**Background**

People who repair things at home, on a bicycle or at a campsite want one tool on the belt instead of a bag. We need multi-tool pliers: sprung needle-nose pliers with wire cutters, whose handles fold up and hold other small tools. We expect to sell 50,000 a year.

**Goals**

- Pliers whose tips open at least 25 mm. The empty jaws close with under 5 N at the hand and reopen fully by themselves, however the tool is held.
- Cut 2 mm mild steel wire in one hand, with no more than 175 N.
- Also carry a plain knife, a serrated knife, scissors, a file, a wood saw, a can opener, a bottle opener, a cross driver, flat drivers 1, 2 and 4 mm wide, and a rule of at least 50 mm.
- The plain knife stands at least 60 mm out of the handle.
- Every one of these tools opens without unfolding the pliers.
- Both knives, the file and the scissors lock open. The other tools stay open against 5 N across the tip, whatever their neighbours are doing.

**Constraints**

- Folded, it fits a pouch of 115 x 42 x 24 mm, measured over everything that stands out.
- Mass: at most 300 g.
- A squeeze of 175 N on the handles, with hard wire in the cutters, bends nothing for good. A bare hand can give that squeeze without edges digging in.
- It is carried in rain and sweat, and gets no care beyond a wipe and a drop of oil.
- Cross tip: PH1 to ISO 8764. Flat tips of 2 and 4 mm: ISO 2380, 0.4 and 0.8 mm thick.
- The bottle opener fits 26 mm crown caps, 6 mm high.

---

**What a 175 N squeeze does**

On handles that fit the pouch, a squeeze near their ends acts about 85 mm from the jaw axis.

- Cutter middle, 13 mm out: 175 x 85 / 13 = 1.14 kN.
- Tips, 47.2 mm out: 175 x 85 / 47.2 = 315 N.
- A 2 mm wire, at about 300 MPa in shear, needs 3.14 x 300 = 940 N.
- Hard wire in the cutter's notch, 10.4 mm out, gives 1.43 kN. The jaw rivet then carries 1.43 + 0.175 = 1.6 kN.

**Fitting pliers and nine tools into the pouch**

1. **The handles fold over the head.** With the pliers out, the tool is 156 mm long, so fixed handles can't fit 115 mm. Each handle turns 170.5 degrees about a pivot on the jaw's tang.

2. **The jaws fold in through the handle's back.** If they folded in through the open side, the hand would squeeze on two sheet edges: 175 / (2 x 1.21 x 80) = 0.9 MPa over an 80 mm palm. Here it presses the back, which is 16.9 mm wide less a 6.8 mm opening for the jaws: about 0.2 MPa. The open sides face outward when folded, so every tool can be reached without unfolding the pliers.

3. **Long tools lie beside the folded jaws, short ones under them.** Five long tools beside a 6 mm head would need 5 x 2.26 + 6 + 4.2 for cover and frame walls + 4 for screw heads = 25.5 mm, over the 24 allowed. So the frame, an inner channel that also carries the locks, divides each handle. Two outer bays of 2.56 mm take one long tool each, and the 7.54 mm between the frame's walls takes short ones. The total is 20.9 mm over the heads.

4. **The handle is two channels.** The cover needs a soft sheet that presses well: 304, 1.21 mm, with 2.5 mm outer corners for the hand. The frame needs spring temper for its lock leaves: 420, 0.91 mm. One sheet can't be both.

**The head**

5. **Two lapped halves on one rivet.** A box joint would need two different jaws. Lapped halves come from one mould, with a core pin changed for the rivet's bore. They are 420 at 50 HRC. The cutters pass each other in the middle plane, close to the hub where leverage is greatest. The gripping faces are eased by 0.15 mm toward the hub, so the tips meet first.

6. **A torsion spring inside the hub.** It is 1.1 mm wire in facing grooves, and gives about 86 N mm open and 171 shut. Wound 12 degrees less, it would give 12 x (171 - 86) / 39 = 26 N mm less. The 60 left when open would only about equal a handle's own weight moment, and held level the jaws might stop short. Closing takes 171 / 85 = 2.0 N at the hand.

7. **The frame's end drives the jaw.** The squeeze acts about 69 mm beyond the tang pivot, and the end of the frame's floor bears on the tang 7.2 mm from it: 175 x 69 / 7.2 = 1.7 kN. Over 0.91 x 6 mm that is about 310 MPa, which hardened 420 carries.

8. **A ribbed leaf holds the handle in both positions.** The rib drops into one notch of the tang with the pliers out and another when folded. A rest on the frame presses the sprung jaws shut during folding and keeps them off the short tools.

**Keeping tools open and shut**

9. **Long tools lock.** A leaf cut from the frame's wall springs sideways behind the tang and wedges on a 7.5 degree ramp, which takes up play. The tail barrel is 4.97 mm in bores of 4.98 (frame) and 5.00 (locking tools), so there is little to take up. A bump on the same leaf holds the tool shut.

10. **Short tools share one detent leaf.** It is 7.2 mm wide. Three separate leaves with 0.9 mm slits would be 1.8 mm wide each, and the 45 degree walls of a 0.55 mm rib alone take 1.1 mm of that. The price is that a part-open tool lifts the leaf off its neighbours.

11. **A wave washer loads each tail stack** with about 110 N. It takes up wear and thickness scatter and gives every tool some drag. Forked washers round the stop pin keep one short tool from dragging out the next.

12. **The scissors are two blades in one tool's thickness.** A 0.91 mm lever lies on a lap 0.89 mm thick. Its blade is bent 1 degree toward the fixed one, to press the edges together.

**Making 50,000 a year**

- Jaws, cross driver and fixed scissor blade: metal injection moulding. Their laps, flutes and slots must open along the mould's pull. Jaw bores are reamed; hub faces and cutters are ground after hardening.
- Knives, file, saw, openers and fine driver: blanked from one 1.9 mm strip of 420, hardened and ground to 1.8 mm. The file is ground first, then has its teeth cut and is hardened. Punched nail slots are 2.3 mm wide, more than the strip's thickness.
- Frame: stamped and bent, reamed in line, spring tempered, tail bore honed.
- Cover: blanked, pressed, then trimmed and pierced. The 304 overlays are spot welded on before the black electrocoat, then brushed.
- Leaves: stamped from hard 301 strip, with generous bend radii.
- Screws, barrels, spacers and shouldered rivets: cold headed. Barrels are then tapped, hardened and ground.
- Flat washers: blanked from 304.
- Scissor lever: blanked from 0.91 mm strip of 420, its thumb pad rolled over, then hardened.
- Ground edges: honed after grinding, which leaves a land of 0.03 mm, on the plain knife 0.06 mm. The model shows them as ground.
- Jaw and scissor springs: coiled, or cut straight, from 301 wire.
- Bought: DIN 137 M5 wave washers, 2.5 x 14 dowels to ISO 8734 as stop pins, round-head rivets for the head leaves.

**Order of assembly**

1. Wind the spring, whose slack coil is 0.2 mm too wide for its groove, and lay it in the rear jaw. Hold it wound, fit the front jaw and set the rivet.
2. Fit spring, lever and rivet to the scissor blade.
3. Rivet the tail leaf into the coated cover and the head leaf into the frame. Push in the stop pin.
4. Stack tools and washers on a short rod in the frame's tail. Put the cover on, which also shuts in the stop pin.
5. Push the tail barrel through, which drives the rod out, and fit its screw with thread locker.
6. Set each handle on its tang with washers and spacers, then fit barrel and screw.

**Check against the brief**

- Pouch: met, 100 x 36.4 x 20.9 mm.
- Mass: met, 260 g as estimated.
- Tip opening: met, 2 x 47.2 x sin 19.5° = 31.5 mm.
- Closing force: met, 2.0 N, or (171 + 60) / 85 = 2.7 N with a handle's weight against it.
- Reopening: to be tested. Against a handle's own weight moment of about 60 N mm, the open spring has 86 - 60 = 26 N mm left for friction. Carried shut, its wire bears 32 x 171 / (3.14 x 1.1³) = 1,310 MPa, so it must also be tested for lasting set.
- 2 mm wire: missed at the cutter's outer end. With the squeeze near the handles' ends, it needs about 145 N at the cutter's middle but about 177 N at its outer end. Before release the cutter must end 15 mm from the jaw axis instead of 17, which brings the worst case to 940 x 14 / 85 = 155 N, and then be tried on wire.
- No lasting bend at 175 N: to be tested. The corner between cutter and hub is the weak spot, at an estimated 1,150 MPa of about 1,400.
- Comfort at that squeeze: to be tested, as the jaw opening puts edges in the back.
- Tool list: met. The rule is 60 mm long.
- Knife length: met, 69.5 mm.
- Opening with the pliers folded: met.
- Locks: met for the four tools named. The saw has only the detent, though sawing presses it toward its stop.
- 5 N across the tip: missed in one case. Detent and drag hold an estimated 0.27 + 0.12 N m, or 9 N at the drivers' tips, 43 mm out, and 7 N at the saw's, 54.8 mm out. With a neighbour part open only the drag is sure, 2 to 3 N, and the saw could fold onto the fingers. The saw needs 5 x 0.0548 = 0.274 N m from drag alone. That takes 110 x 0.274 / 0.12 = 251 N, and half as much again if oil lowers friction from 0.15 to 0.1, so before release a spring washer of at least 400 N must replace the 110 N one in each handle; its room in the stack and the pull on a fingernail have to be worked out and tried.
- Driver tips and cap: sizes met (flats 2 x 0.4 and 4 x 0.8 mm, PH1 point 1.27 mm, a 6.4 mm throat for the 6 mm cap), fit to be tested. The 1 mm tip is 0.2 mm thick and easily twisted.
- Rain and sweat: to be tested. All metal is stainless, but hardened 420 resists rust less well than 304.
- Not yet in the model: the stronger spring washers and the shorter cutter. It still has the 110 N ones and a cutter that ends at 17 mm.

design.py (build123d, millimetres) builds the pieces and their assembly, and ends with product, the parts list, where each made piece names the folder of its shop programs. Its other words: bodies: what moves as one, the first standing still; joins: how the copies of a body hold; joints: a tree, each at 0 in the pose drawn; after: joints that move first; holds_by: the pair that keeps a setting, or hand, or load; stops: copies that meet at the end of a range; followers: pushed along until they touch; springs: their two ends; order: each copy with the way it comes from, and how far; show: about six seconds of the product at work; stands: false if it is held, hung or bolted down; bends: pressed aside as the other moves; limbs: a latch, tab or flap that bends as part of its piece; yearly: how many are made in a year; spec: the ratings, loads, sizes and flows of such a product. Part 1 of 2:

FILE: design.py
"""Folding multi-tool pliers: a sprung head, two folding handles, nine tools."""
from math import atan2, cos, degrees, radians, sin, tan

from build123d import *


def polar(r, angle, about=(0, 0)):
    return about[0] + r * cos(radians(angle)), about[1] + r * sin(radians(angle))


def height(line, x):
    (x0, y0), (x1, y1) = line
    return y0 + (y1 - y0) * (x - x0) / (x1 - x0)


OPENING, SPLAY, SWING, SNIP = 39, 9.5, 180, 15  # jaws; a handle off its jaw's axis; tools; scissors
FOLD = 180 - SPLAY
AXIS_HEIGHT = 95.3

# The stack across a handle, from its middle plane outward
STRIP_T, TOOL_T = 1.9, 1.8  # tools are ground to thickness
WASHER_T, TAB_T, FRAME_T, COVER_T, OVERLAY_T, TANG_WASHER_T = 0.38, 0.46, 0.91, 1.21, 0.61, 0.76
WAVE_D, WAVE_BORE, WAVE_T, WAVE_GAP = 10, 5.3, 0.5, 0.76  # DIN 137 M5, 1 high when free: it takes up the tail stack's scatter and wear, and presses with about 110 N
LAYER, BAY = TOOL_T + TAB_T, TOOL_T + 2 * WASHER_T
FRAME_IN = (3 * LAYER + WAVE_GAP) / 2
FRAME_OUT = FRAME_IN + FRAME_T
COVER_IN = FRAME_OUT + BAY
COVER_OUT = COVER_IN + COVER_T

# Pivots and rivets
SPAN, BORE, WASHER_D, WASHER_BORE = 86, 5.1, 9, 5.2
LOCK_BORE, TAIL_BORE = 5, 4.98  # honed in the tools that lock and in the frame, so that the lock has little play to take up
HEAD_D, HEAD_TOP_D, HEAD_H, HEAD_RIM = 10, 6.5, 2, 0.8
SOCKET_D, SOCKET_DEPTH = 3.35, 1.2  # hexalobular T15
BARREL_D, BARREL_L = LOCK_BORE - 0.03, 2 * COVER_OUT - 0.4  # short of the stack, so that the screw clamps it
THREAD, PITCH, SCREW_L, TAPPED, TAP_DRILL, DRILLED = 3, 0.5, 5, 6, 2.5, 7.5  # M3
SCREW_NECK, BARREL_MOUTH = THREAD - 0.65 * PITCH, 3.2  # the screw's plain neck clears the barrel's thread
RIVET_D, RIVET_HOLE, RIVET_SINK, RIVET_TAIL = 2.5, 2.6, 3.6, 0.35
# Shoulder rivets: a seat is (hole, countersink). The tail is set in one half, and the other turns on the shoulder
AXLE_TURNS, AXLE_FAST, AXLE_PLAY, END_PLAY = (6, 7.4), (5, 6.4), 0.06, 0.02
SNIP_TURNS, SNIP_FAST, SNIP_PLAY = (3.5, 4.3), (2.5, 3.4), 0.12

# Jaw: x toward the tip, y toward its back, its hub in z > 0
JAW_HALF, TIP_HALF, LAP_RELIEF = 3, 1.1, 0.15
JAW_L, HUB_R, TAPER_X, TANG_AT = 47.2, 9.3, 21.2, (-16, -9)
JAW_BACK, NECK = ((10.2, 11.7), (JAW_L, 2.4)), ((-16, -13.3), (4.3, -9.55))
FACET = (10.2, 11.2), (TAPER_X, 7.8), 44  # the chamfer's edge on the face, and where it runs out
POCKET, POCKET_DEPTH = [(7.5, 10.2, 0.6), (11.1, 4.6, 0.6), (19.4, 4.7, 0.8), (17.6, 7.7, 0.8)], 0.9
FINE_X, FINE_PITCH, FINE_DEPTH, FINE_TEETH = 30.6, 0.7, 0.28, 24
JAW_FACE = (24, 0.15), (JAW_L, 0)  # eased toward the hub, so that the tips meet first
GRIP_AT, GRIP_R, GRIP_PITCH, GRIP_DEPTH, GRIP_TEETH = (21, -15.6), 18, 6.6, 0.55, 6
CUTTER_X, CUTTER_Y, CUTTER_ROOT, CUTTER_ANGLE, COVE, NOTCH = 17, -0.7, 2.8, 41, 1.5, ((10.4, -1.6), 1.4)
COIL_WIRE, COIL_D, COIL_TURNS, COIL_PITCH, COIL_LEG, COIL_END, COIL_ROOM = 1.1, 13.4, 2.5, 1.15, 5, 270 - OPENING / 2, 2.1
COIL_PRELOAD, COIL_PLAY = 50, 0.3  # degrees, of which the play takes 10: 86 N mm open, 171 shut
COIL_SHUT_D = COIL_D * COIL_TURNS / (COIL_TURNS + OPENING / 360)  # closing winds the coil smaller

# Handle: x from the head pivot to the tail pivot, y toward the back
BACK, COVER_R, COVER_END, CREST_X, CREST_R, EAR = -TANG_AT[1], 1.3, 84.6, 21, 200, (-4.4, 7)
COVER_SIDE = [(EAR[0], 10), (EAR[0], 6.5), (-7.2, 2.9, 2), (-4.9, -5, 2), (-3, -7.3, 2), (29, -6.9, 8), (56.9, -1.2, 2.5), (63.6, -7.2, 2), (90.2, -7.2, 2),
              (93.3, -3.4, 1.5), (90.4, 6.1, 2), (88.6, 7.5, 2), (COVER_END + 0.4, 7.5, 0.5), (COVER_END - 0.5, 10)]
JAW_GAP = [(-10, -3.4), (42, -3.4, 20), (65, -2, 1.8), (65, 2, 1.8), (42, 3.4, 20), (-10, 3.4)]  # the jaws fold in through the back
OVERLAY = [(6.7, 4.8, 0.9), (15.6, -4.9, 1.5), (29.5, -4.7, 10), (57.6, 1.1, 2.5), (64.6, -5.05, 1.5), (76.1, -5.05, 1.5), (79.5, 0.5, 1.5), (75.9, 6.05, 1.5), (21, 5.8, 60)]
SLOT_X, SLOT_W, SLOT_PITCH, SLOT_LEAN, SLOT_R = 14.2, 4.9, 9.2, 0.92, 0.6
SLOT_ENDS = [(3.9, 4.2, -3.3, -3.4), (4.5, 4.6, -3.1, -3.2), (4.7, 4.7, -1.4, -2.2)]
WINDOW = [(60.1, 4.4, 0.8), (59.6, 2.4, 1), (65.2, -2.7, 1), (75, -2.7, 0.8), (77.1, 0.5, 0.8), (75.8, 2.4, 0.8), (66.4, 2.4, 1.5), (64.3, 4.5, 1)]
FLOOR, FRAME_R, STOP_X, FLOOR_END, HEAD_RIVET_X = -7.7, 1.4, -1, 27.5, 17.5
TAB_RELIEF = [(0, -4.6), (STOP_X - 1.2, -4.6, 0.9), (STOP_X - 1.2, FLOOR + 1, 0.6), (0, FLOOR + 1)]  # at the root of the tang's stop tab, with room for the leaf's tip
WALL_FOOT = FLOOR + FRAME_T + FRAME_R
REST_W, REST_X, REST_ANGLE = 4, 42, 16  # the rest presses the sprung jaws shut as the handle folds, and keeps them off the tools
REST_TIP = REST_X, BACK - height(JAW_BACK, REST_X + TANG_AT[0])
REST_L = (REST_X - FLOOR_END - FRAME_R) / cos(radians(REST_ANGLE))
REST_KNEE = polar(-REST_L, REST_ANGLE, REST_TIP)
LOCK_ROOT, LOCK_X, LOCK_Y, SLIT, LOCK_FREE = 52, SPAN - 3.8, -3.3, 1.2, 4.4  # lock leaf
LOCK_PLAY, LOCK_RAMP = 0.05, 7.5  # the leaf wedges 0.5 into the tang, 1.1 with the pivot's play taken up, and would be slack at 2.1
BUMP_AT, BUMP_D, BUMP_H, BUMP_SUNK, DETENT_D = (LOCK_X - 1.8, LOCK_Y - 1.65), 0.95, 0.5, 0.35, 1.85  # a bump on the leaf sinks into a hole in the tang and pulls the tool shut
LOCK_BEND = LOCK_ROOT + 1
LOCK_ANGLE = degrees(atan2(WASHER_T - BUMP_H + BUMP_SUNK, BUMP_AT[0] - LOCK_BEND))
WALL = [(-4.4, WALL_FOOT, 1.5), (46, WALL_FOOT, 3), (LOCK_ROOT, -7.3, 3), (71, -7.3, 0.6), (72, -8.2, 0.6), (LOCK_X, -7.3, 0.5), (LOCK_X, LOCK_Y, 0.5),
        (LOCK_ROOT, LOCK_Y, 0.55), (LOCK_ROOT, LOCK_Y + SLIT, 0.55), (LOCK_X + SLIT, LOCK_Y + SLIT, 1.7), (LOCK_X + SLIT, -6.6, 0.5), (89.3, -6.6, 1.5), (92.3, -3.2, 1.5),
        (90.9, 7.4, 1.5), (87.5, 8.9, 4), (COVER_END + 0.4, 8.9, 0.5), (COVER_END + 0.4, 7.2, 0.5), (22, 7.2, 20), (-3.9, 5.5, 1.5), (-6.7, 2.6, 2)]  # but for thumb tab and ear
PIN_D, PIN_HOLE, PIN_L, PIN = 2.5, 2.52, 14, (6.45, 4)  # stop pin, ahead of the tail pivot and shut in by the cover
PIN_AT, WASHER_TAB = (SPAN - PIN[0], PIN[1]), (8.2, 3.8)

# A rib across each leaf rides on a round cam and drops into its notches; seat and reach place the bend from the pivot, free is the preload in degrees
LEAF_HEEL, LEAF_GAP, RIB_W, RIB_BACK, RIB_MARGIN, NOTCH_PLAY, RAMP = 3.8, 0.1, 0.95, 1.7, 0.7, 0.2, 4
HEAD_LEAF = dict(t=0.91, seat=-FLOOR - FRAME_T, reach=HEAD_RIVET_X - 3, rivet=3, angle=2.6, free=2.3, tip=1.4, width=4.6, rib=0.55)
TAIL_LEAF = dict(t=0.76, seat=BACK - COVER_T, reach=13, rivet=4, angle=7, free=2, tip=1.7, width=7.2, rib=0.55)
TAIL_RIVET_X = SPAN - TAIL_LEAF["reach"] - TAIL_LEAF["rivet"]
RIVET_GRIP = COVER_T + TAIL_LEAF["t"]
TAIL_RIVET = Pos(TAIL_RIVET_X, BACK - RIVET_GRIP) * Rot(-90, 0, 0)

# Tools: x from the pivot to the tip, y toward the spine
SPINE, TANG_R, LOBE_R, KICK_Y, STOP_PLAY = 7.2, 4.9, 6.2, PIN_D / 2 - PIN[1], 0.06
LAND = 0.03  # left by grinding, then honed off
LOCK_FACE = LOCK_X - SPAN + LOCK_PLAY - TOOL_T * tan(radians(LOCK_RAMP))
KICK = [(5.4, KICK_Y, 0.5), (8.8, KICK_Y, 0.5)]  # lies on the stop pin when closed
NAIL_AT, NAIL_SLOT, KNIFE_SPINE, FILE_SPINE = (33.1, -3.5), (15.6, 2.3), 7.5, 8
NAIL_TAB = [(54.8, 8.6, 0.5), (43.8, 8.6, 1), (42.5, SPINE, 1)]
SPUR = [(21, SPINE - 1, 1), (16.9, SPINE - 1, 0.5), (18.3, 8.7, 0.5), (6, SPINE, 3)]
FAR_SPUR = [(24.5, 8.3, 0.4), (22, 8, 1), (20.8, SPINE - 1, 1), (14, SPINE - 1, 3), (6, SPINE, 3)]  # staggered, so that a nail lifts one tool
PLUNGE, EDGE_Y, BELLY_X, BELLY_R, KNIFE_TIP = 13.3, -4.2, 62, 18, 54
KNIFE_GRINDS = [(TOOL_T / 2 + side * half, side * angle) for half, angle in ((0.2, 6.5), (LAND, 20)) for side in (1, -1)]  # flat grind, then edge
SERRATED_L, CHISEL, SCALLOP_X, SCALLOP_PITCH, SCALLOPS, SCALLOP_R, SCALLOP_DEPTH, SCALLOP_ANGLE = 76, 15, 18, 4, 13, 2.4, 0.8, 30
FILE_L, FILE_Y, RULE, TICKS, TICK_DEPTH = 75, -3.8, 60, (2.6, 2, 1.3), 0.15
FILE_X, FILE_PITCH, FILE_TEETH, FILE_DEPTH, FILE_SLANT, FILE_RAKE = 17, 0.9, 66, 0.4, 20, -6  # single cut, on the push
SAW_LINE, SAW_TEETH, SAW_DEPTH, SAW_GULLET, SAW_FLEAM, SAW_TAPER = ((11, -2.7), (NAIL_TAB[0][0], 3.3)), 14, 2, 0.7, 60, 2
SHORT_L, TIP_ANGLE, FINE_TIP, CAN_TIP, BOTTLE_TIP = 43, 7, 1, 2, 4
CAN_EDGE, CAN_ANGLE = [(32.5, -1.8), (40.5, 2.6)], 35  # its point meets the lid first
CAP_HOOK, CAP_THROAT = (28.5, -2.8), 6.4  # for a 26 mm crown cap, 6 high
CROSS_T, CROSS_Y, CROSS_NECK = TOOL_T + LAYER, 3.2, 27
POINT_D, POINT_ANGLE, WING_T, CORE_D, FLUTE = 1.27, 26.5, 0.48, 0.95, ((3, 5.75), (5, 15))  # ISO 8764 PH1; a flute's lengths and slopes
SX, SY = SCISSOR_AT = (53, 1.5)  # the scissors' rivet
SCISSOR_HUB, SCISSOR_L, EDGE_LAP, SCISSOR_ANGLE, SCISSOR_STEP = 4.2, 76, 0.3, 35, 4.6
LEVER_T, BOW_X, BOW = 0.91, SX + 5, 1  # the lever's blade is bent 1 degree toward the fixed one, and springs flat against it
LAP_Z = TOOL_T - LEVER_T
PAD_X, PAD_Y, PAD_R, PAD_ANGLE, PAD_LEG = (17, 28), -4.9, 1.4, 45, 0.95  # the thumb pad is rolled over
LEVER_TOP, LIP_X, LIP_Y, SNIP_PAST = ((PAD_X[0], -3.6), (48.7, 0.5)), 19.5, -2, 2  # the lever meets the tang's lip just past shut
WIRE_T, WIRE_W, WIRE_SEAT, WIRE_TILT, WIRE_DEPTH, WIRE_SLOT = 1.1, 1.7, (13, 1.8), -7.2, 4.5, 1.15  # flat spring wire
WIRE_ANGLE, WIRE_R, WIRE_L = 8.3, 150, 11


def profile(corners, mode=Mode.ADD):
    """Adds an outline to the open sketch: its corners are (x, y) or (x, y, radius)."""
    face = Face(Wire.make_polygon([c[:2] for c in corners]))
    for x, y, *radius in corners:
        if radius:
            face = face.fillet_2d(radius[0], [face.vertices().sort_by_distance((x, y, 0))[0]])
    add(face if face.normal_at().Z > 0 else -face, mode=mode)


def disc(at, d, mode=Mode.SUBTRACT):
    with Locations(at):
        Circle(d / 2, mode=mode)


def turned(corners):
    with BuildPart() as part:
        with BuildSketch(Plane.XZ):
            profile(corners)
        revolve(axis=Axis.Z)
    return part.part


def plate(sketch, thickness):
    with BuildPart() as part:
        extrude(sketch, thickness, dir=(0, 0, 1))
    return part.part


def bevel(edge, z, angle, reach=9):
    """The metal ground off along a straight edge: the face rises to the left of it from z."""
    a, b = Vector(*edge[0], z), Vector(*edge[1], z)
    rise = tan(radians(angle))
    with BuildPart() as part:
        with BuildSketch(Plane(a, x_dir=Vector(0, 0, 1).cross(b - a), z_dir=b - a)):
            profile([(-1, -rise), (reach, reach * rise), (-1, reach * rise)])
        extrude(amount=(b - a).length)
    return part.part


def countersink(hole, d):
    """A 90 degree seat under z = 0."""
    return turned([(0, 1), (d / 2, 1), (d / 2, 0), (hole / 2, (hole - d) / 2), (0, (hole - d) / 2)])


def emboss(place, top, high, thickness):
    """Raises a flat top with 45 degree walls from the open part's sheet, and sinks the same under it."""
    with BuildPart() as form:
        extrude(Pos(0, 0, high) * top, -high, taper=-45)
    add(place * form.part)
    add(place * Pos(0, 0, -thickness) * form.part, mode=Mode.SUBTRACT)


def flat(leaf):
    """How far from its pivot a leaf's face passes."""
    return (leaf["seat"] - leaf["t"]) * cos(radians(leaf["angle"])) - leaf["reach"] * sin(radians(leaf["angle"]))


def notch(leaf, turn, behind=0.0, ahead=0.0):
    """Cuts the seat of a leaf's rib, with play behind or ahead: its other flank presses the piece on to its stop."""
    x, y = leaf["tip"] - RIB_BACK, flat(leaf) - leaf["rib"] - LEAF_GAP
    x0, x1 = x - RIB_W / 2 - behind + LEAF_GAP, x + RIB_W / 2 + ahead - LEAF_GAP
    with Locations(Rot(0, 0, turn - leaf["angle"])):
        profile([(x0, y), (x1, y), (x1 + 1, y + 1), (x0 - 1, y + 1)], Mode.SUBTRACT)


HEAD_CAM, TAIL_CAM = flat(HEAD_LEAF) - LEAF_GAP, flat(TAIL_LEAF) - LEAF_GAP
TANG = Pos(TANG_AT) * Rot(0, 0, 180 + SPLAY)
CUTTER_PAD = [(0, -3), (CUTTER_X + 1, -3), (CUTTER_X + 1, 2), (0, 2)]
CUTTER_BEVEL = [(HUB_R, CUTTER_Y), (CUTTER_X + 1, CUTTER_Y)], LAND, CUTTER_ANGLE


def jaw_half(seat, stock=0):
    """The halves of the head differ only in the rivet's seat; stock is left in the bores and on hub face and cutter."""
    on_tang = lambda x, y: tuple((TANG * Pos(x, y)).position)[:2]
    on_other_neck = lambda x: tuple(Vector(x, -height(NECK, x)).rotate(Axis.Z, -OPENING))[:2]
    with BuildPart() as jaw:
        with BuildSketch() as outline:
            profile([JAW_FACE[1], JAW_BACK[1], (*JAW_BACK[0], 3), (-6.1, 10, 8), (-9.9, -0.5, 3), (*on_tang(STOP_X, FLOOR - 0.6), 0.3), on_tang(STOP_X, -4), NECK[0], (*NECK[1], 9),
                     polar(HUB_R, -30), (HUB_R - 1, CUTTER_Y), (CUTTER_X - 0.1, CUTTER_Y), (CUTTER_X + 0.1, 2.2, 0.5), (20, 2.2), JAW_FACE[0]])
            Circle(HUB_R)
            disc(TANG_AT, 2 * HEAD_CAM, Mode.ADD)
            with Locations(TANG):  # the head leaf clicks in when open and when folded
                notch(HEAD_LEAF, 180, ahead=NOTCH_PLAY)
                notch(HEAD_LEAF, 180 + FOLD, behind=NOTCH_PLAY)
                profile(TAB_RELIEF, Mode.SUBTRACT)
            with BuildSketch(mode=Mode.SUBTRACT):
                disc(GRIP_AT, 2 * GRIP_R, Mode.ADD)
                with Locations(GRIP_AT), PolarLocations(GRIP_R, GRIP_TEETH, 63.5, GRIP_PITCH * GRIP_TEETH):
                    profile([(GRIP_DEPTH, 0), (-0.2, 1.1), (-0.2, -1.1)])
                profile([(CUTTER_X + 1, -1), (JAW_L, -1), (JAW_L, 5), (CUTTER_X + 1, 5)], Mode.INTERSECT)
            with Locations([(x := FINE_X + i * FINE_PITCH, height(JAW_FACE, x)) for i in range(FINE_TEETH)]):
                RegularPolygon(FINE_DEPTH, 4, mode=Mode.SUBTRACT)
            disc(NOTCH[0], 2 * NOTCH[1])
            disc((0, 0), seat[0] - 2 * stock)
            disc(TANG_AT, BORE - 2 * stock)
        extrude(amount=JAW_HALF, both=True)
        # the nose's taper and the chamfer along its back
        slope = (JAW_HALF - TIP_HALF) / (JAW_L - TAPER_X)
        a, b = Vector(*FACET[0], JAW_HALF), Vector(*FACET[1], JAW_HALF)
        c = Vector(FACET[2], height(JAW_BACK, FACET[2]), JAW_HALF - slope * (FACET[2] - TAPER_X))
        for side in (1, -1):
            for n in (Vector(slope, 0, 1), (b - a).cross(c - a)):
                split(bisect_by=Plane((b.X, b.Y, side * b.Z), z_dir=(n.X, n.Y, side * n.Z)), keep=Keep.BOTTOM)
        with BuildSketch(Plane.XY.offset(JAW_HALF)):
            profile(POCKET)
        pocket = extrude(amount=-POCKET_DEPTH, taper=15, mode=Mode.PRIVATE)
        add([pocket, pocket.mirror(Plane.XY)], mode=Mode.SUBTRACT)
        # the lap for the other jaw, whose neck stops on the heel
        with BuildSketch(Plane.XY.offset(LAP_RELIEF)):
            profile([(19, CUTTER_ROOT), (9.8, CUTTER_ROOT, 0.5), (8.3, 7, 8), on_other_neck(-2), on_other_neck(-7), (-14, 14), (-14, 0), (-13.6, -0.9), (-10.5, -1.9, 2),
                     (-9.3, -6.3, 8), (-5, -13), (19, -13)])
        extrude(amount=-2 * JAW_HALF, mode=Mode.SUBTRACT)
        with BuildSketch(Plane.XY.offset(LAP_RELIEF)):  # hub and cutter stand proud, and are ground in one plane
            Circle(HUB_R)
            profile(CUTTER_PAD)
            add(outline.sketch, mode=Mode.INTERSECT)
        extrude(amount=-LAP_RELIEF - stock)
        cutter = bevel(*CUTTER_BEVEL)
        add(Pos(0, 0, stock) * cutter.fillet(COVE, [cutter.edges().group_by(Axis.X)[0].sort_by(SortBy.LENGTH)[-1]]), mode=Mode.SUBTRACT)
        inner, outer = (COIL_SHUT_D - COIL_WIRE) / 2 - COIL_PLAY, (COIL_D + COIL_WIRE) / 2 + COIL_PLAY
        add(turned([(inner, -1), (outer, -1), (outer, COIL_ROOM, 0.5), (inner, COIL_ROOM, 0.5)]), mode=Mode.SUBTRACT)  # the spring's groove
        with Locations(Rot(0, 0, COIL_END) * Pos(COIL_D / 2 - 0.1, -COIL_LEG / 2 - 0.2)):  # and the seat of its leg
            Box(COIL_WIRE + 0.2, COIL_LEG + 0.4, 2 * COIL_ROOM, mode=Mode.SUBTRACT)
        add(Pos(0, 0, JAW_HALF) * countersink(seat[0] - 2 * stock, seat[1]), mode=Mode.SUBTRACT)
    return jaw.part


def make_jaw():
    return jaw_half(AXLE_FAST)


def make_rear_jaw():
    return jaw_half(AXLE_TURNS)


def coil_path():
    coil = Edge.make_helix(COIL_PITCH, COIL_TURNS * COIL_PITCH, COIL_D / 2, (0, 0, -COIL_TURNS * COIL_PITCH / 2), lefthand=True)
    leg = Vector(0, COIL_LEG)
    return Wire([Edge.make_line(coil @ 0 + leg, coil @ 0), coil, Edge.make_line(coil @ 1, coil @ 1 + leg)])


def make_jaw_spring():
    path = coil_path()
    with BuildPart() as spring:
        with BuildSketch(Plane(path @ 0, z_dir=path % 0)):
            Circle(COIL_WIRE / 2)
        sweep(path=path, is_frenet=True)
    return spring.part


def sunk_head(d, sink, top):
    return [(0, top), (sink / 2, top), (d / 2, top - (sink - d) / 2)]


def shoulder(turns, fast, play, top):
    """A pivot rivet's head and shoulder, down to the root of its tail at z = 0."""
    d = turns[0] - play
    return [*sunk_head(d, turns[1] - 2 * END_PLAY, top), (d / 2, 0), (fast[0] / 2 - END_PLAY, 0)]


def set_tail(fast, length):
    return [(r, -z) for r, z in sunk_head(fast[0] - 2 * END_PLAY, fast[1], length)[::-1]]


AXLE, SNIP_AXLE = shoulder(AXLE_TURNS, AXLE_FAST, AXLE_PLAY, JAW_HALF), shoulder(SNIP_TURNS, SNIP_FAST, SNIP_PLAY, LEVER_T)
RIVET = sunk_head(RIVET_D, RIVET_SINK, RIVET_GRIP)


def make_jaw_rivet():
    return turned(AXLE + set_tail(AXLE_FAST, JAW_HALF))

def make_scissor_rivet():
    return turned(SNIP_AXLE + set_tail(SNIP_FAST, LAP_Z))


def make_flush_rivet():
    return turned(RIVET + [(RIVET_D / 2, 0), (RIVET_SINK / 2, 0), (RIVET_SINK / 2, -RIVET_TAIL, 0.2), (0, -RIVET_TAIL)])


def openings():
    """Three slanted slots and the window, in cover and overlay alike."""
    slots = [[(SLOT_X + i * SLOT_PITCH + dx - SLOT_LEAN * y, y, SLOT_R) for dx, y in zip((0, SLOT_W, SLOT_W, 0), ends)] for i, ends in enumerate(SLOT_ENDS)]
    return slots + [WINDOW]

def cover_form(inset, depth=-12):
    """The channel's outside, or with an inset its inside, before it is trimmed."""
    with BuildPart() as form:
        with BuildSketch():
            profile([(-12, depth), (98, depth), (98, BACK - inset), (CREST_X, BACK - inset, CREST_R - inset), (-12, height((EAR, (CREST_X, BACK)), -12) - inset)])
        extrude(amount=COVER_OUT - inset, both=True)
        fillet([e for e in form.edges() if e.center().Y > 0 and abs(e.center().Z) > 1], COVER_R + COVER_T - inset)
    return form.part


def make_cover():
    with BuildPart() as cover:
        add(cover_form(0))
        add(cover_form(COVER_T), mode=Mode.SUBTRACT)
        with BuildSketch():
            profile(COVER_SIDE)
            for opening in openings():
                profile(opening, Mode.SUBTRACT)
            disc((0, 0), BORE)
            disc((SPAN, 0), BORE)
        extrude(amount=COVER_OUT + 1, both=True, mode=Mode.INTERSECT)
        with BuildSketch(Plane.XZ):
            profile(JAW_GAP)
            disc((TAIL_RIVET_X, 0), RIVET_HOLE, Mode.ADD)
        extrude(amount=-BACK - 1, mode=Mode.SUBTRACT)
        add(TAIL_RIVET * Pos(0, 0, RIVET_GRIP) * countersink(RIVET_HOLE, RIVET_SINK), mode=Mode.SUBTRACT)
    return cover.part


def make_overlay():
    with BuildSketch() as sketch:
        profile(OVERLAY)
        for opening in openings():
            profile(opening, Mode.SUBTRACT)
    return plate(sketch.sketch, OVERLAY_T)


def make_frame():
    outer = FRAME_R + FRAME_T
    with BuildPart() as frame:
        with BuildSketch(Plane.XY.offset(FRAME_IN)):
            profile(WALL)
            disc((0, 0), BORE)
            disc((SPAN, 0), TAIL_BORE)
            disc(PIN_AT, PIN_HOLE)
        extrude(amount=FRAME_T)
        # the lock leaf leans out until its bump sits in the shut tool
        emboss(Pos(*BUMP_AT, FRAME_OUT), Face(Wire.make_circle(BUMP_D / 2)), BUMP_H, FRAME_T)
        with Locations((LOCK_BEND, LOCK_Y + SLIT / 2, 0)):
            zone = Box(LOCK_X - LOCK_BEND + 0.2, 8, 12, align=(Align.MIN, Align.MAX, Align.MIN), mode=Mode.PRIVATE)
        leaf = frame.part & zone
        add(zone, mode=Mode.SUBTRACT)
        add(leaf.rotate(Axis((LOCK_BEND, 0, FRAME_IN), (0, -1, 0)), LOCK_ANGLE))
        mirror(about=Plane.XY)
        with BuildSketch(Plane.YZ.offset(STOP_X)):  # the floor, whose end stops the tang
            for y, z, r, mode in ((FLOOR, FRAME_OUT, outer, Mode.ADD), (FLOOR + FRAME_T, FRAME_IN, FRAME_R, Mode.SUBTRACT)):
                profile([(WALL_FOOT + 1, -z), (y, -z, r), (y, z, r), (WALL_FOOT + 1, z)], mode)
        extrude(amount=FLOOR_END - STOP_X)
        with BuildSketch():  # the rest
            x, under = REST_KNEE[0], [polar(FRAME_T, REST_ANGLE - 90, point) for point in (REST_KNEE, REST_TIP)]
            profile([(FLOOR_END - 1, FLOOR), (x + FRAME_T, FLOOR, outer), (x + FRAME_T, height(under, x + FRAME_T), FRAME_R), under[1], REST_TIP, (*REST_KNEE, outer),
                     (x, FLOOR + FRAME_T, FRAME_R), (FLOOR_END - 1, FLOOR + FRAME_T)])
        extrude(amount=REST_W / 2, both=True)
        with BuildSketch(Plane.XZ):
            disc((HEAD_RIVET_X, 0), RIVET_HOLE, Mode.ADD)
        extrude(amount=-FLOOR, mode=Mode.SUBTRACT)
    return frame.part


def leaf_length(leaf):
    """From the bend to the tip, along the face that presses."""
    return leaf["reach"] * cos(radians(leaf["angle"])) + (leaf["seat"] - leaf["t"]) * sin(radians(leaf["angle"])) + leaf["tip"]


def rib_length(leaf):
    return leaf["width"] - 2 * (RIB_MARGIN * leaf["t"] + leaf["rib"]) - 0.1


def leaf_spring(leaf):
    """Its root lies on z = 0 behind the origin, and its tongue rises along x."""
    a, t, back = leaf["angle"], leaf["t"], -leaf["rivet"] - LEAF_HEEL
    tip = polar(leaf_length(leaf), a, (0, t))
    with BuildPart() as spring:
        with BuildSketch(Plane.XZ):
            profile([(back, 0), (t * tan(radians(a / 2)), 0, 5 * t), polar(t, a - 90, tip), tip, (0, t, 4 * t), (back, t)])
        extrude(amount=leaf["width"] / 2, both=True)
        emboss(Pos(tip[0], 0, tip[1]) * Rot(0, -a, 0) * Pos(-RIB_BACK, 0), Face.make_rect(RIB_W, rib_length(leaf)), leaf["rib"], t)
        with Locations((-leaf["rivet"], 0)):
            Hole(RIVET_HOLE / 2)
    return spring.part


def make_head_leaf():
    return leaf_spring(HEAD_LEAF)


def make_tail_leaf():
    return leaf_spring(TAIL_LEAF)


HEAD = [(0, HEAD_H), (HEAD_TOP_D / 2, HEAD_H), (HEAD_D / 2, HEAD_RIM), (HEAD_D / 2, 0)]


def socket():
    with BuildSketch() as lobes:
        Circle(SOCKET_D / 2)
        with PolarLocations(0.53 * SOCKET_D, 6, 30):
            Circle(0.175 * SOCKET_D, mode=Mode.SUBTRACT)
        fillet(lobes.vertices(), 0.06 * SOCKET_D)
    return lobes.sketch


def shank(d, length, lead, start=0):
    return [(d / 2, start), (d / 2, lead - length), (d / 2 - lead, -length), (0, -length)]


BARREL_LEAD = 0.4  # it pushes out the rod that the tools are stacked on


def pivot(corners):
    with BuildPart() as part:
        add(turned(HEAD + corners))
        with BuildSketch(Plane.XY.offset(HEAD_H)):
            add(socket())
        extrude(amount=-SOCKET_DEPTH, mode=Mode.SUBTRACT)
    return part.part


def make_pivot_screw():
    return pivot([(SCREW_NECK / 2, 0), (SCREW_NECK / 2, -PITCH), *shank(THREAD, SCREW_L, 0.3, -PITCH)])


def make_pivot_barrel():
    with BuildPart() as barrel:
        add(pivot(shank(BARREL_D, BARREL_L, BARREL_LEAD)))
        with Locations((0, 0, -BARREL_L)):
            add(turned([(0, 0), (BARREL_MOUTH / 2, 0), (THREAD / 2, (BARREL_MOUTH - THREAD) / 2), (THREAD / 2, TAPPED), (TAP_DRILL / 2, TAPPED), (TAP_DRILL / 2, DRILLED),
                        (0, DRILLED + 0.3 * TAP_DRILL)]), mode=Mode.SUBTRACT)
    return barrel.part


def ring(thickness, d=WASHER_D, bore=WASHER_BORE):
    with BuildPart() as part:
        Cylinder(d / 2, thickness, align=(Align.CENTER, Align.CENTER, Align.MIN))
        Hole(bore / 2)
    return part.part


def make_tool_washer():
    return ring(WASHER_T)


def make_tab_washer():  # its fork lies round the stop pin, so that no tool drags the next one out
    toward_pin = degrees(atan2(PIN[1], -PIN[0]))
    with BuildSketch() as sketch:
        Circle(WASHER_D / 2)
        RectangleRounded(*WASHER_TAB, 0.25, rotation=toward_pin, align=(Align.MIN, Align.CENTER))
        disc((0, 0), WASHER_BORE)
        with Locations(Rot(0, 0, toward_pin) * Pos(Vector(PIN).length + 1, 0)):
            SlotCenterToCenter(2, PIN_D + 0.1, mode=Mode.SUBTRACT)
    return plate(sketch.sketch, TAB_T)


def make_wave_washer():  # drawn flat, where its waves fill WAVE_GAP
    return ring(WAVE_T, WAVE_D, WAVE_BORE)


def make_tang_washer():
    return ring(TANG_WASHER_T)


def make_spacer():
    return ring(BAY)


BUMP_ON_TANG = Vector(SPAN - BUMP_AT[0], -BUMP_AT[1])
DETENT_AT = polar((DETENT_D - BUMP_D) / 2 - BUMP_SUNK, 90 + degrees(atan2(BUMP_ON_TANG.Y, BUMP_ON_TANG.X)), tuple(BUMP_ON_TANG))  # off the bump, so that one flank pulls


def long_tool(corners, bore=LOCK_BORE):
    """A blade on a tang with a horn for the stop pin, and a lobe and a detent hole for the lock leaf."""
    touch, face = polar(PIN_D / 2, 15, (-PIN[0], PIN[1])), LOCK_FACE - 0.05
    with BuildSketch() as sketch:
        profile([(face, -LOBE_R), (4.7, -LOBE_R), (4.7, 0), (face, 0)])
        Circle(LOBE_R, mode=Mode.INTERSECT)
        Circle(TANG_R)
        profile([(4.7, -4), *KICK, *corners, (-2.8, SPINE - 0.3, 6), (*polar(0.45, 105, touch), 0.3), polar(3, -75, touch), (0, 0)])
        disc((0, 0), bore)
        disc(DETENT_AT, DETENT_D)
    return sketch.sketch


def lock_ramp(side):
    """The metal ground off the lobe of a tool that lies on that side of the frame."""
    return bevel([(LOCK_FACE, LOCK_Y + 0.5), (LOCK_FACE, -LOBE_R)], TOOL_T * (1 + side) / 2, side * (LOCK_RAMP - 90), 1)


def short_tool(corners, bore=BORE):
    """A blade on a tang with a ramp that holds it shut, and a notch and a shoulder that hold it open."""
    up = 90 - TAIL_LEAF["angle"]
    foot = polar(TAIL_LEAF["tip"] + STOP_PLAY, up - 90, polar(flat(TAIL_LEAF), up))
    ramp = (flat(TAIL_LEAF) - TAIL_LEAF["rib"]) * cos(radians(RAMP)) - RIB_W / 2 * sin(radians(RAMP))
    with BuildSketch() as sketch:
        Circle(TAIL_CAM)
        with Locations(Rot(0, 0, up + SWING + RAMP) * Pos(ramp + 1, 0)):
            Rectangle(2, 2 * TAIL_CAM, mode=Mode.SUBTRACT)
        fillet(sketch.edges().filter_by(GeomType.LINE).vertices(), TAIL_CAM / 2)
        notch(TAIL_LEAF, 0, ahead=NOTCH_PLAY)
        profile([(3.6, -3.7), *KICK, *corners, (*polar((SPINE - foot[1]) / sin(radians(up)), up, foot), 0.5), polar(-1, up, foot)])
        disc((0, 0), bore)
    return sketch.sketch


def slotted(outline, spine):
    with BuildSketch() as sketch:
        add(outline)
        with Locations((NAIL_AT[0], spine + NAIL_AT[1])):
            SlotOverall(*NAIL_SLOT, mode=Mode.SUBTRACT)
    return sketch.sketch


BELLY_AT = (BELLY_X, EDGE_Y + BELLY_R)


def knife_blank():
    belly = (BELLY_X + BELLY_R * tan(radians(KNIFE_TIP / 2)), EDGE_Y, BELLY_R)
    return slotted(long_tool([(10, EDGE_Y, 0.5), belly, polar(0.1, KNIFE_TIP, polar(BELLY_R, KNIFE_TIP - 90, BELLY_AT)), (56, 6.7, 60), (42, KNIFE_SPINE, 100), (20, KNIFE_SPINE, 100), (8, SPINE, 100)]), KNIFE_SPINE)


def make_knife():
    with BuildPart() as knife:
        extrude(knife_blank(), TOOL_T)
        add(lock_ramp(-1), mode=Mode.SUBTRACT)
        for z, angle in KNIFE_GRINDS:
            straight = bevel([(PLUNGE, EDGE_Y), (BELLY_X, EDGE_Y)], z, angle)
            belly = Solid.revolve(straight.faces().sort_by(Axis.X)[-1], 80, Axis((*BELLY_AT, 0), (0, 0, 1)))
            add([straight, belly], mode=Mode.SUBTRACT)
    return knife.part


def serrated_blank():
    return slotted(long_tool([(10, EDGE_Y, 0.5), (SERRATED_L, EDGE_Y, 0.3), (SERRATED_L - 0.5, 2, 8), (73.3, 6, 2), (73.3, 8.3, 0.5), (62.7, 8.3, 0.5), (62.5, SPINE, 0.5), (8, SPINE, 50)]), SPINE)


SERRATED_BEVEL = [(PLUNGE, EDGE_Y), (SERRATED_L + 1, EDGE_Y)], LAND, CHISEL
SCALLOP_AT = [(SCALLOP_X + i * SCALLOP_PITCH, EDGE_Y + SCALLOP_DEPTH - SCALLOP_R) for i in range(SCALLOPS)]


def make_serrated_knife():
    with BuildPart() as knife:
        extrude(serrated_blank(), TOOL_T)
        add([bevel(*SERRATED_BEVEL), lock_ramp(1)], mode=Mode.SUBTRACT)
        with Locations(SCALLOP_AT):
            add(turned([(0, -1), (SCALLOP_R, -1), (SCALLOP_R, LAND), polar(3, SCALLOP_ANGLE, (SCALLOP_R, LAND)), (0, 2)]), mode=Mode.SUBTRACT)
    return knife.part


def file_blank(stock=0):
    return slotted(long_tool([(10, FILE_Y - stock, 0.5), (FILE_L, FILE_Y - stock, 0.5), (FILE_L, SPINE, 1), (56, SPINE, 50), (42, FILE_SPINE, 50), (20, FILE_SPINE, 50), (6, SPINE, 50)]), FILE_SPINE)


def tick(i):
    return TICKS[0 if i % 10 == 0 else 1 if i % 5 == 0 else 2]


def file_cut():
    """The section across the teeth, in (along the blade, into its face): steep fronts and sloping backs meet in sharp crests."""
    front = FILE_DEPTH * tan(radians(-FILE_RAKE))
    teeth = [point for i in range(FILE_TEETH) for point in ((i * FILE_PITCH, 0), (i * FILE_PITCH + front, FILE_DEPTH))]
    return [*teeth, (FILE_TEETH * FILE_PITCH, 0), (FILE_TEETH * FILE_PITCH, -1), (0, -1)]


def make_file():
    vee = lambda depth, length: plate(Face(Wire.make_polygon([(depth, 0), (0, depth), (-depth, 0), (0, -depth)])), length).rotate(Axis.X, -90)
    marks = [Pos(FILE_L - i, FILE_Y - 1, TOOL_T) * vee(TICK_DEPTH, tick(i) + 1) for i in range(1, RULE + 1)]
    with BuildPart() as file:
        extrude(file_blank(), TOOL_T)
        add([*marks, lock_ramp(1)], mode=Mode.SUBTRACT)
        with BuildSketch(Pos(FILE_X, 0) * Rot(0, 0, FILE_SLANT) * Rot(90, 0, 0)):
            profile(file_cut())
        extrude(amount=40, both=True, mode=Mode.SUBTRACT)
    return file.part


SAW_SLOPE = degrees(atan2(SAW_LINE[1][1] - SAW_LINE[0][1], SAW_LINE[1][0] - SAW_LINE[0][0]))
SAW_PITCH = (Vector(SAW_LINE[1]) - Vector(SAW_LINE[0])).length / (SAW_TEETH + 1)


def on_saw(along, up):
    return polar(up, SAW_SLOPE + 90, polar(along, SAW_SLOPE, SAW_LINE[0]))


SAW_TOOTH = [((SAW_GULLET - SAW_PITCH) / 2, SAW_DEPTH), (0, 0), ((SAW_PITCH - SAW_GULLET) / 2, SAW_DEPTH)]
SAW_EDGE = [[on_saw(i * SAW_PITCH + along, up) for along, up in SAW_TOOTH] for i in range(1, SAW_TEETH + 1)]
SAW_FLANKS = [(flank, *((TOOL_T, -SAW_FLEAM) if i % 2 else (0, SAW_FLEAM))) for i, tooth in enumerate(SAW_EDGE) for flank in (tooth[:2], tooth[1:])]
SAW_SIDES = [([on_saw(48, 11), on_saw(1, 11)], TOOL_T / 2 + side * (TOOL_T / 2 - 11 * tan(radians(SAW_TAPER))), side * SAW_TAPER, 12) for side in (1, -1)]


def saw_blank():
    return short_tool([(10, KICK_Y, 0.5), on_saw(0.8, SAW_DEPTH), *sum(SAW_EDGE, []), (NAIL_TAB[0][0], SAW_LINE[1][1] + SAW_DEPTH, 0.5), *NAIL_TAB])


def tip_bevels(width):
    """A driver tip a fifth as thick as it is wide: ISO 2380 0.4 x 2 and 0.8 x 4."""
    return [([(SHORT_L, -4), (SHORT_L, 8)], (TOOL_T + side * width / 5) / 2, side * TIP_ANGLE) for side in (1, -1)]


CAN_BEVELS = [(CAN_EDGE, LAND, CAN_ANGLE), *tip_bevels(CAN_TIP)]


def ground(blank, bevels):
    with BuildPart() as tool:
        extrude(blank, TOOL_T)
        for face in bevels:
            add(bevel(*face), mode=Mode.SUBTRACT)
    return tool.part


def make_saw():  # teeth are bevelled from either side in turn, to two rows of points, and the blade thins from them to its back
    return ground(saw_blank(), SAW_FLANKS + SAW_SIDES)


def can_opener_blank():
    return short_tool([(20, KICK_Y, 3), (24, -3.6, 2), (28.4, -3.6, 0.5), (28.4, -1.2, 0.5), (25, -1.2, 1.1), (25, 2.4, 1.5), (31.6, 3.2, 1), *CAN_EDGE,
                       (SHORT_L, 2.6), (SHORT_L, 2.6 + CAN_TIP), (36, SPINE - 1, 6), *SPUR])


def make_can_opener():
    return ground(can_opener_blank(), CAN_BEVELS)


def bottle_opener_blank():  # the hook's point goes under the cap's skirt, and the tip bears on its middle
    x, y = CAP_HOOK
    return short_tool([(18, KICK_Y, 3), (22, y - 2.4, 2), (x - 1.8, y - 2.4, 1.5), (x + 0.4, y + 0.1, 0.3), (x - 4, y - 0.4, 1.5), (x - 4, y + CAP_THROAT, 2.4), (34, y + CAP_THROAT, 5), (39, 1.4, 3),
                       (SHORT_L, 1.4), (SHORT_L, 1.4 + BOTTLE_TIP), (36, SPINE - 0.4, 6), (23.8, SPINE - 0.4, 0.5), *FAR_SPUR])


def make_bottle_opener():
    return ground(bottle_opener_blank(), tip_bevels(BOTTLE_TIP))


def fine_driver_blank():
    return short_tool([(14, KICK_Y, 4), (24, 1.6, 6), (35, 1.8, 6), (SHORT_L, CROSS_Y - FINE_TIP / 2), (SHORT_L, CROSS_Y + FINE_TIP / 2), (35, 4.6, 6), (23.4, SPINE - 1, 0.5), *FAR_SPUR])


def make_fine_driver():
    return ground(fine_driver_blank(), tip_bevels(FINE_TIP))

def make_cross_driver(stock=0):
    r, w, root = CROSS_T / 2 - 0.1, WING_T / 2, CORE_D / 2 / cos(radians(45)) - WING_T / 2
    with BuildPart() as driver:
        extrude(short_tool([(14, KICK_Y, 4), (23, CROSS_Y - r - 0.1, 4), (CROSS_NECK, CROSS_Y - r - 0.1), (CROSS_NECK, CROSS_Y + r + 0.1), (24, CROSS_Y + r + 0.1, 3), *SPUR], BORE - 2 * stock), CROSS_T / 2, both=True)
        with Locations(Pos(0, CROSS_Y) * Rot(0, 90, 0)):
            add(turned([(0, CROSS_NECK), (r, CROSS_NECK), (r, SHORT_L - (r - POINT_D / 2) / tan(radians(POINT_ANGLE))), (POINT_D / 2, SHORT_L), (0, SHORT_L)]))
        for turn in (0, 90, 180, 270):
            start = Vector(SHORT_L, CROSS_Y, 0)
            for length, slope in FLUTE:
                run = Vector(-cos(radians(slope)), *polar(sin(radians(slope)), turn + 45))
                with BuildSketch(Plane(start, x_dir=(0, *polar(1, turn)), z_dir=(1, 0, 0))):
                    profile([(root, w), (3, w), (3, 3), (w, 3), (w, root)])
                extrude(amount=length, dir=run, mode=Mode.SUBTRACT)
                start += run * length
    return driver.part


BLADE_BEVEL = [(SCISSOR_L + 1, SY + EDGE_LAP), (SX + SCISSOR_HUB + 0.5, SY + EDGE_LAP)], LAP_Z - LAND, -SCISSOR_ANGLE

LEVER_BEVEL = [(SX + SCISSOR_HUB + 0.5, SY - EDGE_LAP), (SCISSOR_L + 1, SY - EDGE_LAP)], LAND, SCISSOR_ANGLE


def scissor_blade_blank(stock=0):
    at_seat = lambda along, up: polar(up, 90 + WIRE_TILT, polar(along, WIRE_TILT, WIRE_SEAT))
    slot = [(*at_seat(0.5, -WIRE_SLOT / 2), 1), (*at_seat(-WIRE_DEPTH - 0.3, -WIRE_SLOT / 2), 0.3), (*at_seat(-WIRE_DEPTH - 0.3, WIRE_SLOT / 2), 0.3), (*at_seat(0.5, WIRE_SLOT / 2), 3)]
    with BuildPart() as blade:
        with BuildSketch():
            add(long_tool([(LIP_X - 3, KICK_Y, 3), (LIP_X, LIP_Y, 0.5), (LIP_X, -0.6, 0.8), *slot, (17, 3.2, 3), (SX - 4.3, 3.2, 0.8), (SX - 4, SY),
                           (SX, SY - SCISSOR_HUB + 0.1), (64, -2.2, 30), (SCISSOR_L, SY - 0.8, 0.4), (SCISSOR_L, SY + EDGE_LAP),
                           (SX + 2.7, SY + EDGE_LAP), *NAIL_TAB, (8, SPINE, 50)], LOCK_BORE - 2 * stock))
            disc(SCISSOR_AT, 2 * SCISSOR_HUB, Mode.ADD)
            disc(SCISSOR_AT, SNIP_FAST[0])
        extrude(amount=TOOL_T)
        with Locations((SX - SCISSOR_STEP, SY, LAP_Z + stock)):  # the lap, whose step stops the lever
            Box(30, 20, TOOL_T, align=(Align.MIN, Align.CENTER, Align.MIN), mode=Mode.SUBTRACT)
        add(Pos(SCISSOR_AT) * Rot(180, 0, 0) * countersink(*SNIP_FAST), mode=Mode.SUBTRACT)
    return blade.part


def make_scissor_blade():
    with BuildPart() as blade:
        add(scissor_blade_blank())
        add([bevel(*BLADE_BEVEL), lock_ramp(-1)], mode=Mode.SUBTRACT)
    return blade.part


def scissor_lever_blank(pad=0):
    """The lever in the flat, with so much of its pad."""
    heel = polar(SCISSOR_STEP, 180 - SNIP, SCISSOR_AT)
    with BuildSketch() as lever:
        profile([(*LEVER_TOP[0], 0.8), (PAD_X[0], PAD_Y - pad), (PAD_X[1], PAD_Y - pad), (PAD_X[1], PAD_Y), (SX - 3, -4, 8), (SX + 2.5, SY - SCISSOR_HUB + 0.9), (SX + 3, SY - EDGE_LAP),
                 (SCISSOR_L, SY - EDGE_LAP), (SCISSOR_L, SY + 0.8, 0.4), (64, 5.2, 30), (*polar(3.8, 90 - SNIP, heel), 0.5), heel, (*LEVER_TOP[1], 1.5)])
        disc(SCISSOR_AT, 2 * SCISSOR_HUB, Mode.ADD)
        disc(SCISSOR_AT, SNIP_TURNS[0])
    return lever.sketch


def make_scissor_lever():
    with BuildPart() as lever:
        extrude(scissor_lever_blank(), LEVER_T)
        revolve(lever.faces().sort_by(Axis.Y)[0], Axis((0, PAD_Y, -PAD_R), (1, 0, 0)), PAD_ANGLE)
        extrude(lever.faces().filter_by(GeomType.PLANE).sort_by(Axis.Z)[0], PAD_LEG)
        add([bevel(*LEVER_BEVEL), Pos(*SCISSOR_AT, LEVER_T) * countersink(*SNIP_TURNS)], mode=Mode.SUBTRACT)
    return lever.part


def wire_path():
    """A straight wire, bowed back by the shut lever."""
    with BuildLine() as path:
        root = Line(polar(-WIRE_DEPTH, WIRE_TILT, WIRE_SEAT), polar(1, WIRE_TILT, WIRE_SEAT))
        arc = JernArc(root @ 1, root % 1, WIRE_R, WIRE_ANGLE)
        PolarLine(arc @ 1, WIRE_L, WIRE_TILT + WIRE_ANGLE)
    return path.wire()


def make_scissor_spring():
    path = wire_path()
    with BuildPart() as spring:
        with BuildSketch(Plane(path @ 0, x_dir=(0, 0, 1), z_dir=path % 0)):
            Rectangle(WIRE_W, WIRE_T)
        sweep(path=path)
    return spring.part


def make_stop_pin():  # hardened dowel, ISO 8734
    r, lead, length = PIN_D / 2, 0.1, 0.4
    return turned([(0, 0), (r - lead, 0), (r, length), (r, PIN_L - length), (r - lead, PIN_L), (0, PIN_L)])


def make_leaf_rivet():  # round head rivet, DIN 660
    r, high, grip = 2.2, 1.5, FRAME_T + HEAD_LEAF["t"]
    with BuildPart() as rivet:
        with BuildSketch(Plane.XZ):
            with BuildLine():
                Polyline((r, 0), (RIVET_D / 2, 0), (RIVET_D / 2, -grip), (r, -grip))
                TangentArc((0, high), (r, 0), tangent=(1, 0))
                TangentArc((0, -grip - high), (r, -grip), tangent=(1, 0))
                Line((0, high), (0, -grip - high))
            make_face()
        revolve(axis=Axis.Z)
    return rivet.part


# Places: 1 is the right handle and the jaw that it drives, 2 the left
FACE, OVER = Pos(0, 0, AXIS_HEIGHT) * Rot(90, 0, 0), Rot(180, 0, 0)
JAWS = [FACE * Rot(0, turn, 0) * Rot(0, 0, 90 + OPENING / 2) for turn in (0, 180)]
RIGHT, LEFT = HANDLES = [jaw * TANG for jaw in JAWS]
PIVOTS = [handle * Pos(x, 0) * side for handle, side in ((RIGHT, Pos()), (LEFT, OVER)) for x in (0, SPAN)]
OUTER = [FRAME_OUT + WASHER_T, -COVER_IN + WASHER_T]
MIDDLE = [-FRAME_IN + WAVE_GAP + i * LAYER for i in range(3)]
BAY_WASHERS = [z + dz for z in OUTER for dz in (-WASHER_T, TOOL_T)]
TAB_WASHERS = [(RIGHT, z) for z in MIDDLE[::2]] + [(LEFT, z) for z in MIDDLE]
COIL = FACE * Rot(0, 0, 180)


def stowed(handle, z):
    return handle * Pos(SPAN, 0, z) * Rot(0, 0, SWING)


SCISSORS = stowed(RIGHT, OUTER[1])

if __name__ == "__main__":
    cover, overlay, frame, screw, barrel = make_cover(), make_overlay(), make_frame(), make_pivot_screw(), make_pivot_barrel()
    washer, tab_washer, tang_washer, spacer, flush_rivet = make_tool_washer(), make_tab_washer(), make_tang_washer(), make_spacer(), make_flush_rivet()
    assembly = Compound(children=[
        JAWS[0] * make_jaw(),  # Jaw-1
        JAWS[1] * make_rear_jaw(),  # Rear jaw-1
        FACE * OVER * make_jaw_rivet(),  # Jaw rivet-1
        COIL * make_jaw_spring(),  # Jaw spring-1
        *[h * cover for h in HANDLES],  # Cover
        *[h * Pos(0, 0, z) * overlay for h in HANDLES for z in (COVER_OUT, -COVER_OUT - OVERLAY_T)],  # Overlay
        *[h * frame for h in HANDLES],  # Frame
        *[h * Pos(HEAD_LEAF["reach"], FLOOR + FRAME_T) * Rot(-90, 0, 180) * make_head_leaf() for h in HANDLES],  # Head leaf
        *[h * Pos(HEAD_RIVET_X, FLOOR) * Rot(90, 0, 0) * make_leaf_rivet() for h in HANDLES],  # Leaf rivet
        *[h * Pos(SPAN - TAIL_LEAF["reach"], BACK - COVER_T) * Rot(90, 0, 0) * make_tail_leaf() for h in HANDLES],  # Tail leaf
        *[h * TAIL_RIVET * flush_rivet for h in HANDLES],  # Flush rivet
        *[h * Pos(*PIN_AT, -PIN_L / 2) * make_stop_pin() for h in HANDLES],  # Stop pin
        *[p * Pos(0, 0, COVER_OUT) * screw for p in PIVOTS],  # Pivot screw
        *[p * OVER * Pos(0, 0, COVER_OUT) * barrel for p in PIVOTS],  # Pivot barrel
        *[h * Pos(0, 0, z) * spacer for h in HANDLES for z in (FRAME_OUT, -COVER_IN)],  # Spacer
        *[h * Pos(0, 0, z) * tang_washer for h in HANDLES for z in (JAW_HALF, -JAW_HALF - TANG_WASHER_T)],  # Tang washer
        *[h * Pos(SPAN, 0, z) * washer for h in HANDLES for z in BAY_WASHERS],  # Tool washer
        *[h * Pos(SPAN, 0, z + TOOL_T) * tab_washer for h, z in TAB_WASHERS],  # Tab washer
        *[h * Pos(SPAN, 0, -FRAME_IN) * make_wave_washer() for h in HANDLES],  # Wave washer
        stowed(RIGHT, OUTER[0]) * make_file(),  # File-1
        stowed(RIGHT, MIDDLE[0]) * make_fine_driver(),  # Fine driver-1
        stowed(RIGHT, MIDDLE[1] + CROSS_T / 2) * make_cross_driver(),  # Cross driver-1
        SCISSORS * make_scissor_blade(),  # Scissor blade-1
        SCISSORS * Pos(0, 0, LAP_Z) * make_scissor_lever(),  # Scissor lever-1
        SCISSORS * Pos(0, 0, TOOL_T / 2) * make_scissor_spring(),  # Scissor spring-1
        SCISSORS * Pos(*SCISSOR_AT, LAP_Z) * make_scissor_rivet(),  # Scissor rivet-1
        stowed(LEFT, OUTER[1]) * make_knife(),  # Knife-1
        stowed(LEFT, MIDDLE[0]) * make_can_opener(),  # Can opener-1
        stowed(LEFT, MIDDLE[1]) * make_saw(),  # Saw-1
        stowed(LEFT, MIDDLE[2]) * make_bottle_opener(),  # Bottle opener-1
        stowed(LEFT, OUTER[0]) * make_serrated_knife(),  # Serrated knife-1
    ])


def at(place, *point):
    return list((place * Pos(*point)).position)


def way(place, *direction):
    return list(Vector(at(place, *direction)) - place.position)


def copies(name, *numbers):
    return [f"{name}-{n}" for n in numbers]


def made(names, material, finish="stainless steel", **more):
    return {name: {"folder": name.lower().replace(" ", "_"), "material": material, "finish": finish, **more} for name in names}


# Each tool: its side, and for a long one the side of the frame whose leaf locks it
LONG = {"File": (1, 1), "Scissor blade": (1, -1), "Serrated knife": (2, 1), "Knife": (2, -1)}
SHORT = {"Fine driver": 1, "Cross driver": 1, "Can opener": 2, "Saw": 2, "Bottle opener": 2}
TOOLS = {**{name: n for name, (n, _) in LONG.items()}, **SHORT}
SIDES = list(enumerate(HANDLES, 1))
JAW = {1: "Jaw-1", 2: "Rear jaw-1"}
WASHER_COPIES = {1: copies("Tool washer", 1, 2, 3, 4) + copies("Tab washer", 1, 2) + ["Wave washer-1"], 2: copies("Tool washer", 5, 6, 7, 8) + copies("Tab washer", 3, 4, 5) + ["Wave washer-2"]}
# The tail stacks: between the frame's walls, then outward on each side
STACKS = {1: (["Tab washer-2", "Cross driver-1", "Tab washer-1", "Fine driver-1", "Wave washer-1"], ["Tool washer-1", "File-1", "Tool washer-2"], ["Tool washer-4", "@scissors", "Tool washer-3"]),
          2: (["Tab washer-5", "Bottle opener-1", "Tab washer-4", "Saw-1", "Tab washer-3", "Can opener-1", "Wave washer-2"], ["Tool washer-5", "Serrated knife-1", "Tool washer-6"],
              ["Tool washer-8", "Knife-1", "Tool washer-7"])}


def handle_steps(n, h):
    """Tools and washers are stacked in turn on a short rod, the cover goes over them, and the barrel pushes the rod out."""
    inward, up, down = way(h, 0, -1, 0), way(h, 0, 0, 1), way(h, 0, 0, -1)
    return [
        {"group": f"cover {n}", "steps": [
            {"put": [f"Cover-{n}"]}, {"put": [f"Overlay-{2 * n - 1}"], "from": up, "travel": 8}, {"put": [f"Overlay-{2 * n}"], "from": down, "travel": 8},
            {"put": [f"Tail leaf-{n}"], "from": inward, "travel": 20}, {"put": [f"Flush rivet-{n}"], "from": way(h, 0, 1, 0), "travel": 8}]},
        {"group": f"handle {n}", "steps": [
            {"put": [f"Frame-{n}"]}, {"put": [f"Head leaf-{n}"], "from": way(h, 0, 1, 0), "travel": 20}, {"put": [f"Leaf rivet-{n}"], "from": inward, "travel": 8},
            {"put": [f"Stop pin-{n}"], "from": up, "travel": 16},
            *[{"put": [copy], "from": side, "travel": 26} for stack, side in zip(STACKS[n], (way(h, *polar(1, -35), 0), up, down)) for copy in stack],
            {"put": [f"@cover {n}"], "from": way(h, 0, 1, 0), "travel": 22},
            {"put": [f"Pivot barrel-{2 * n}"], "from": [0, 1, 0], "travel": 22}, {"put": [f"Pivot screw-{2 * n}"], "from": [0, -1, 0], "travel": 10}]}]
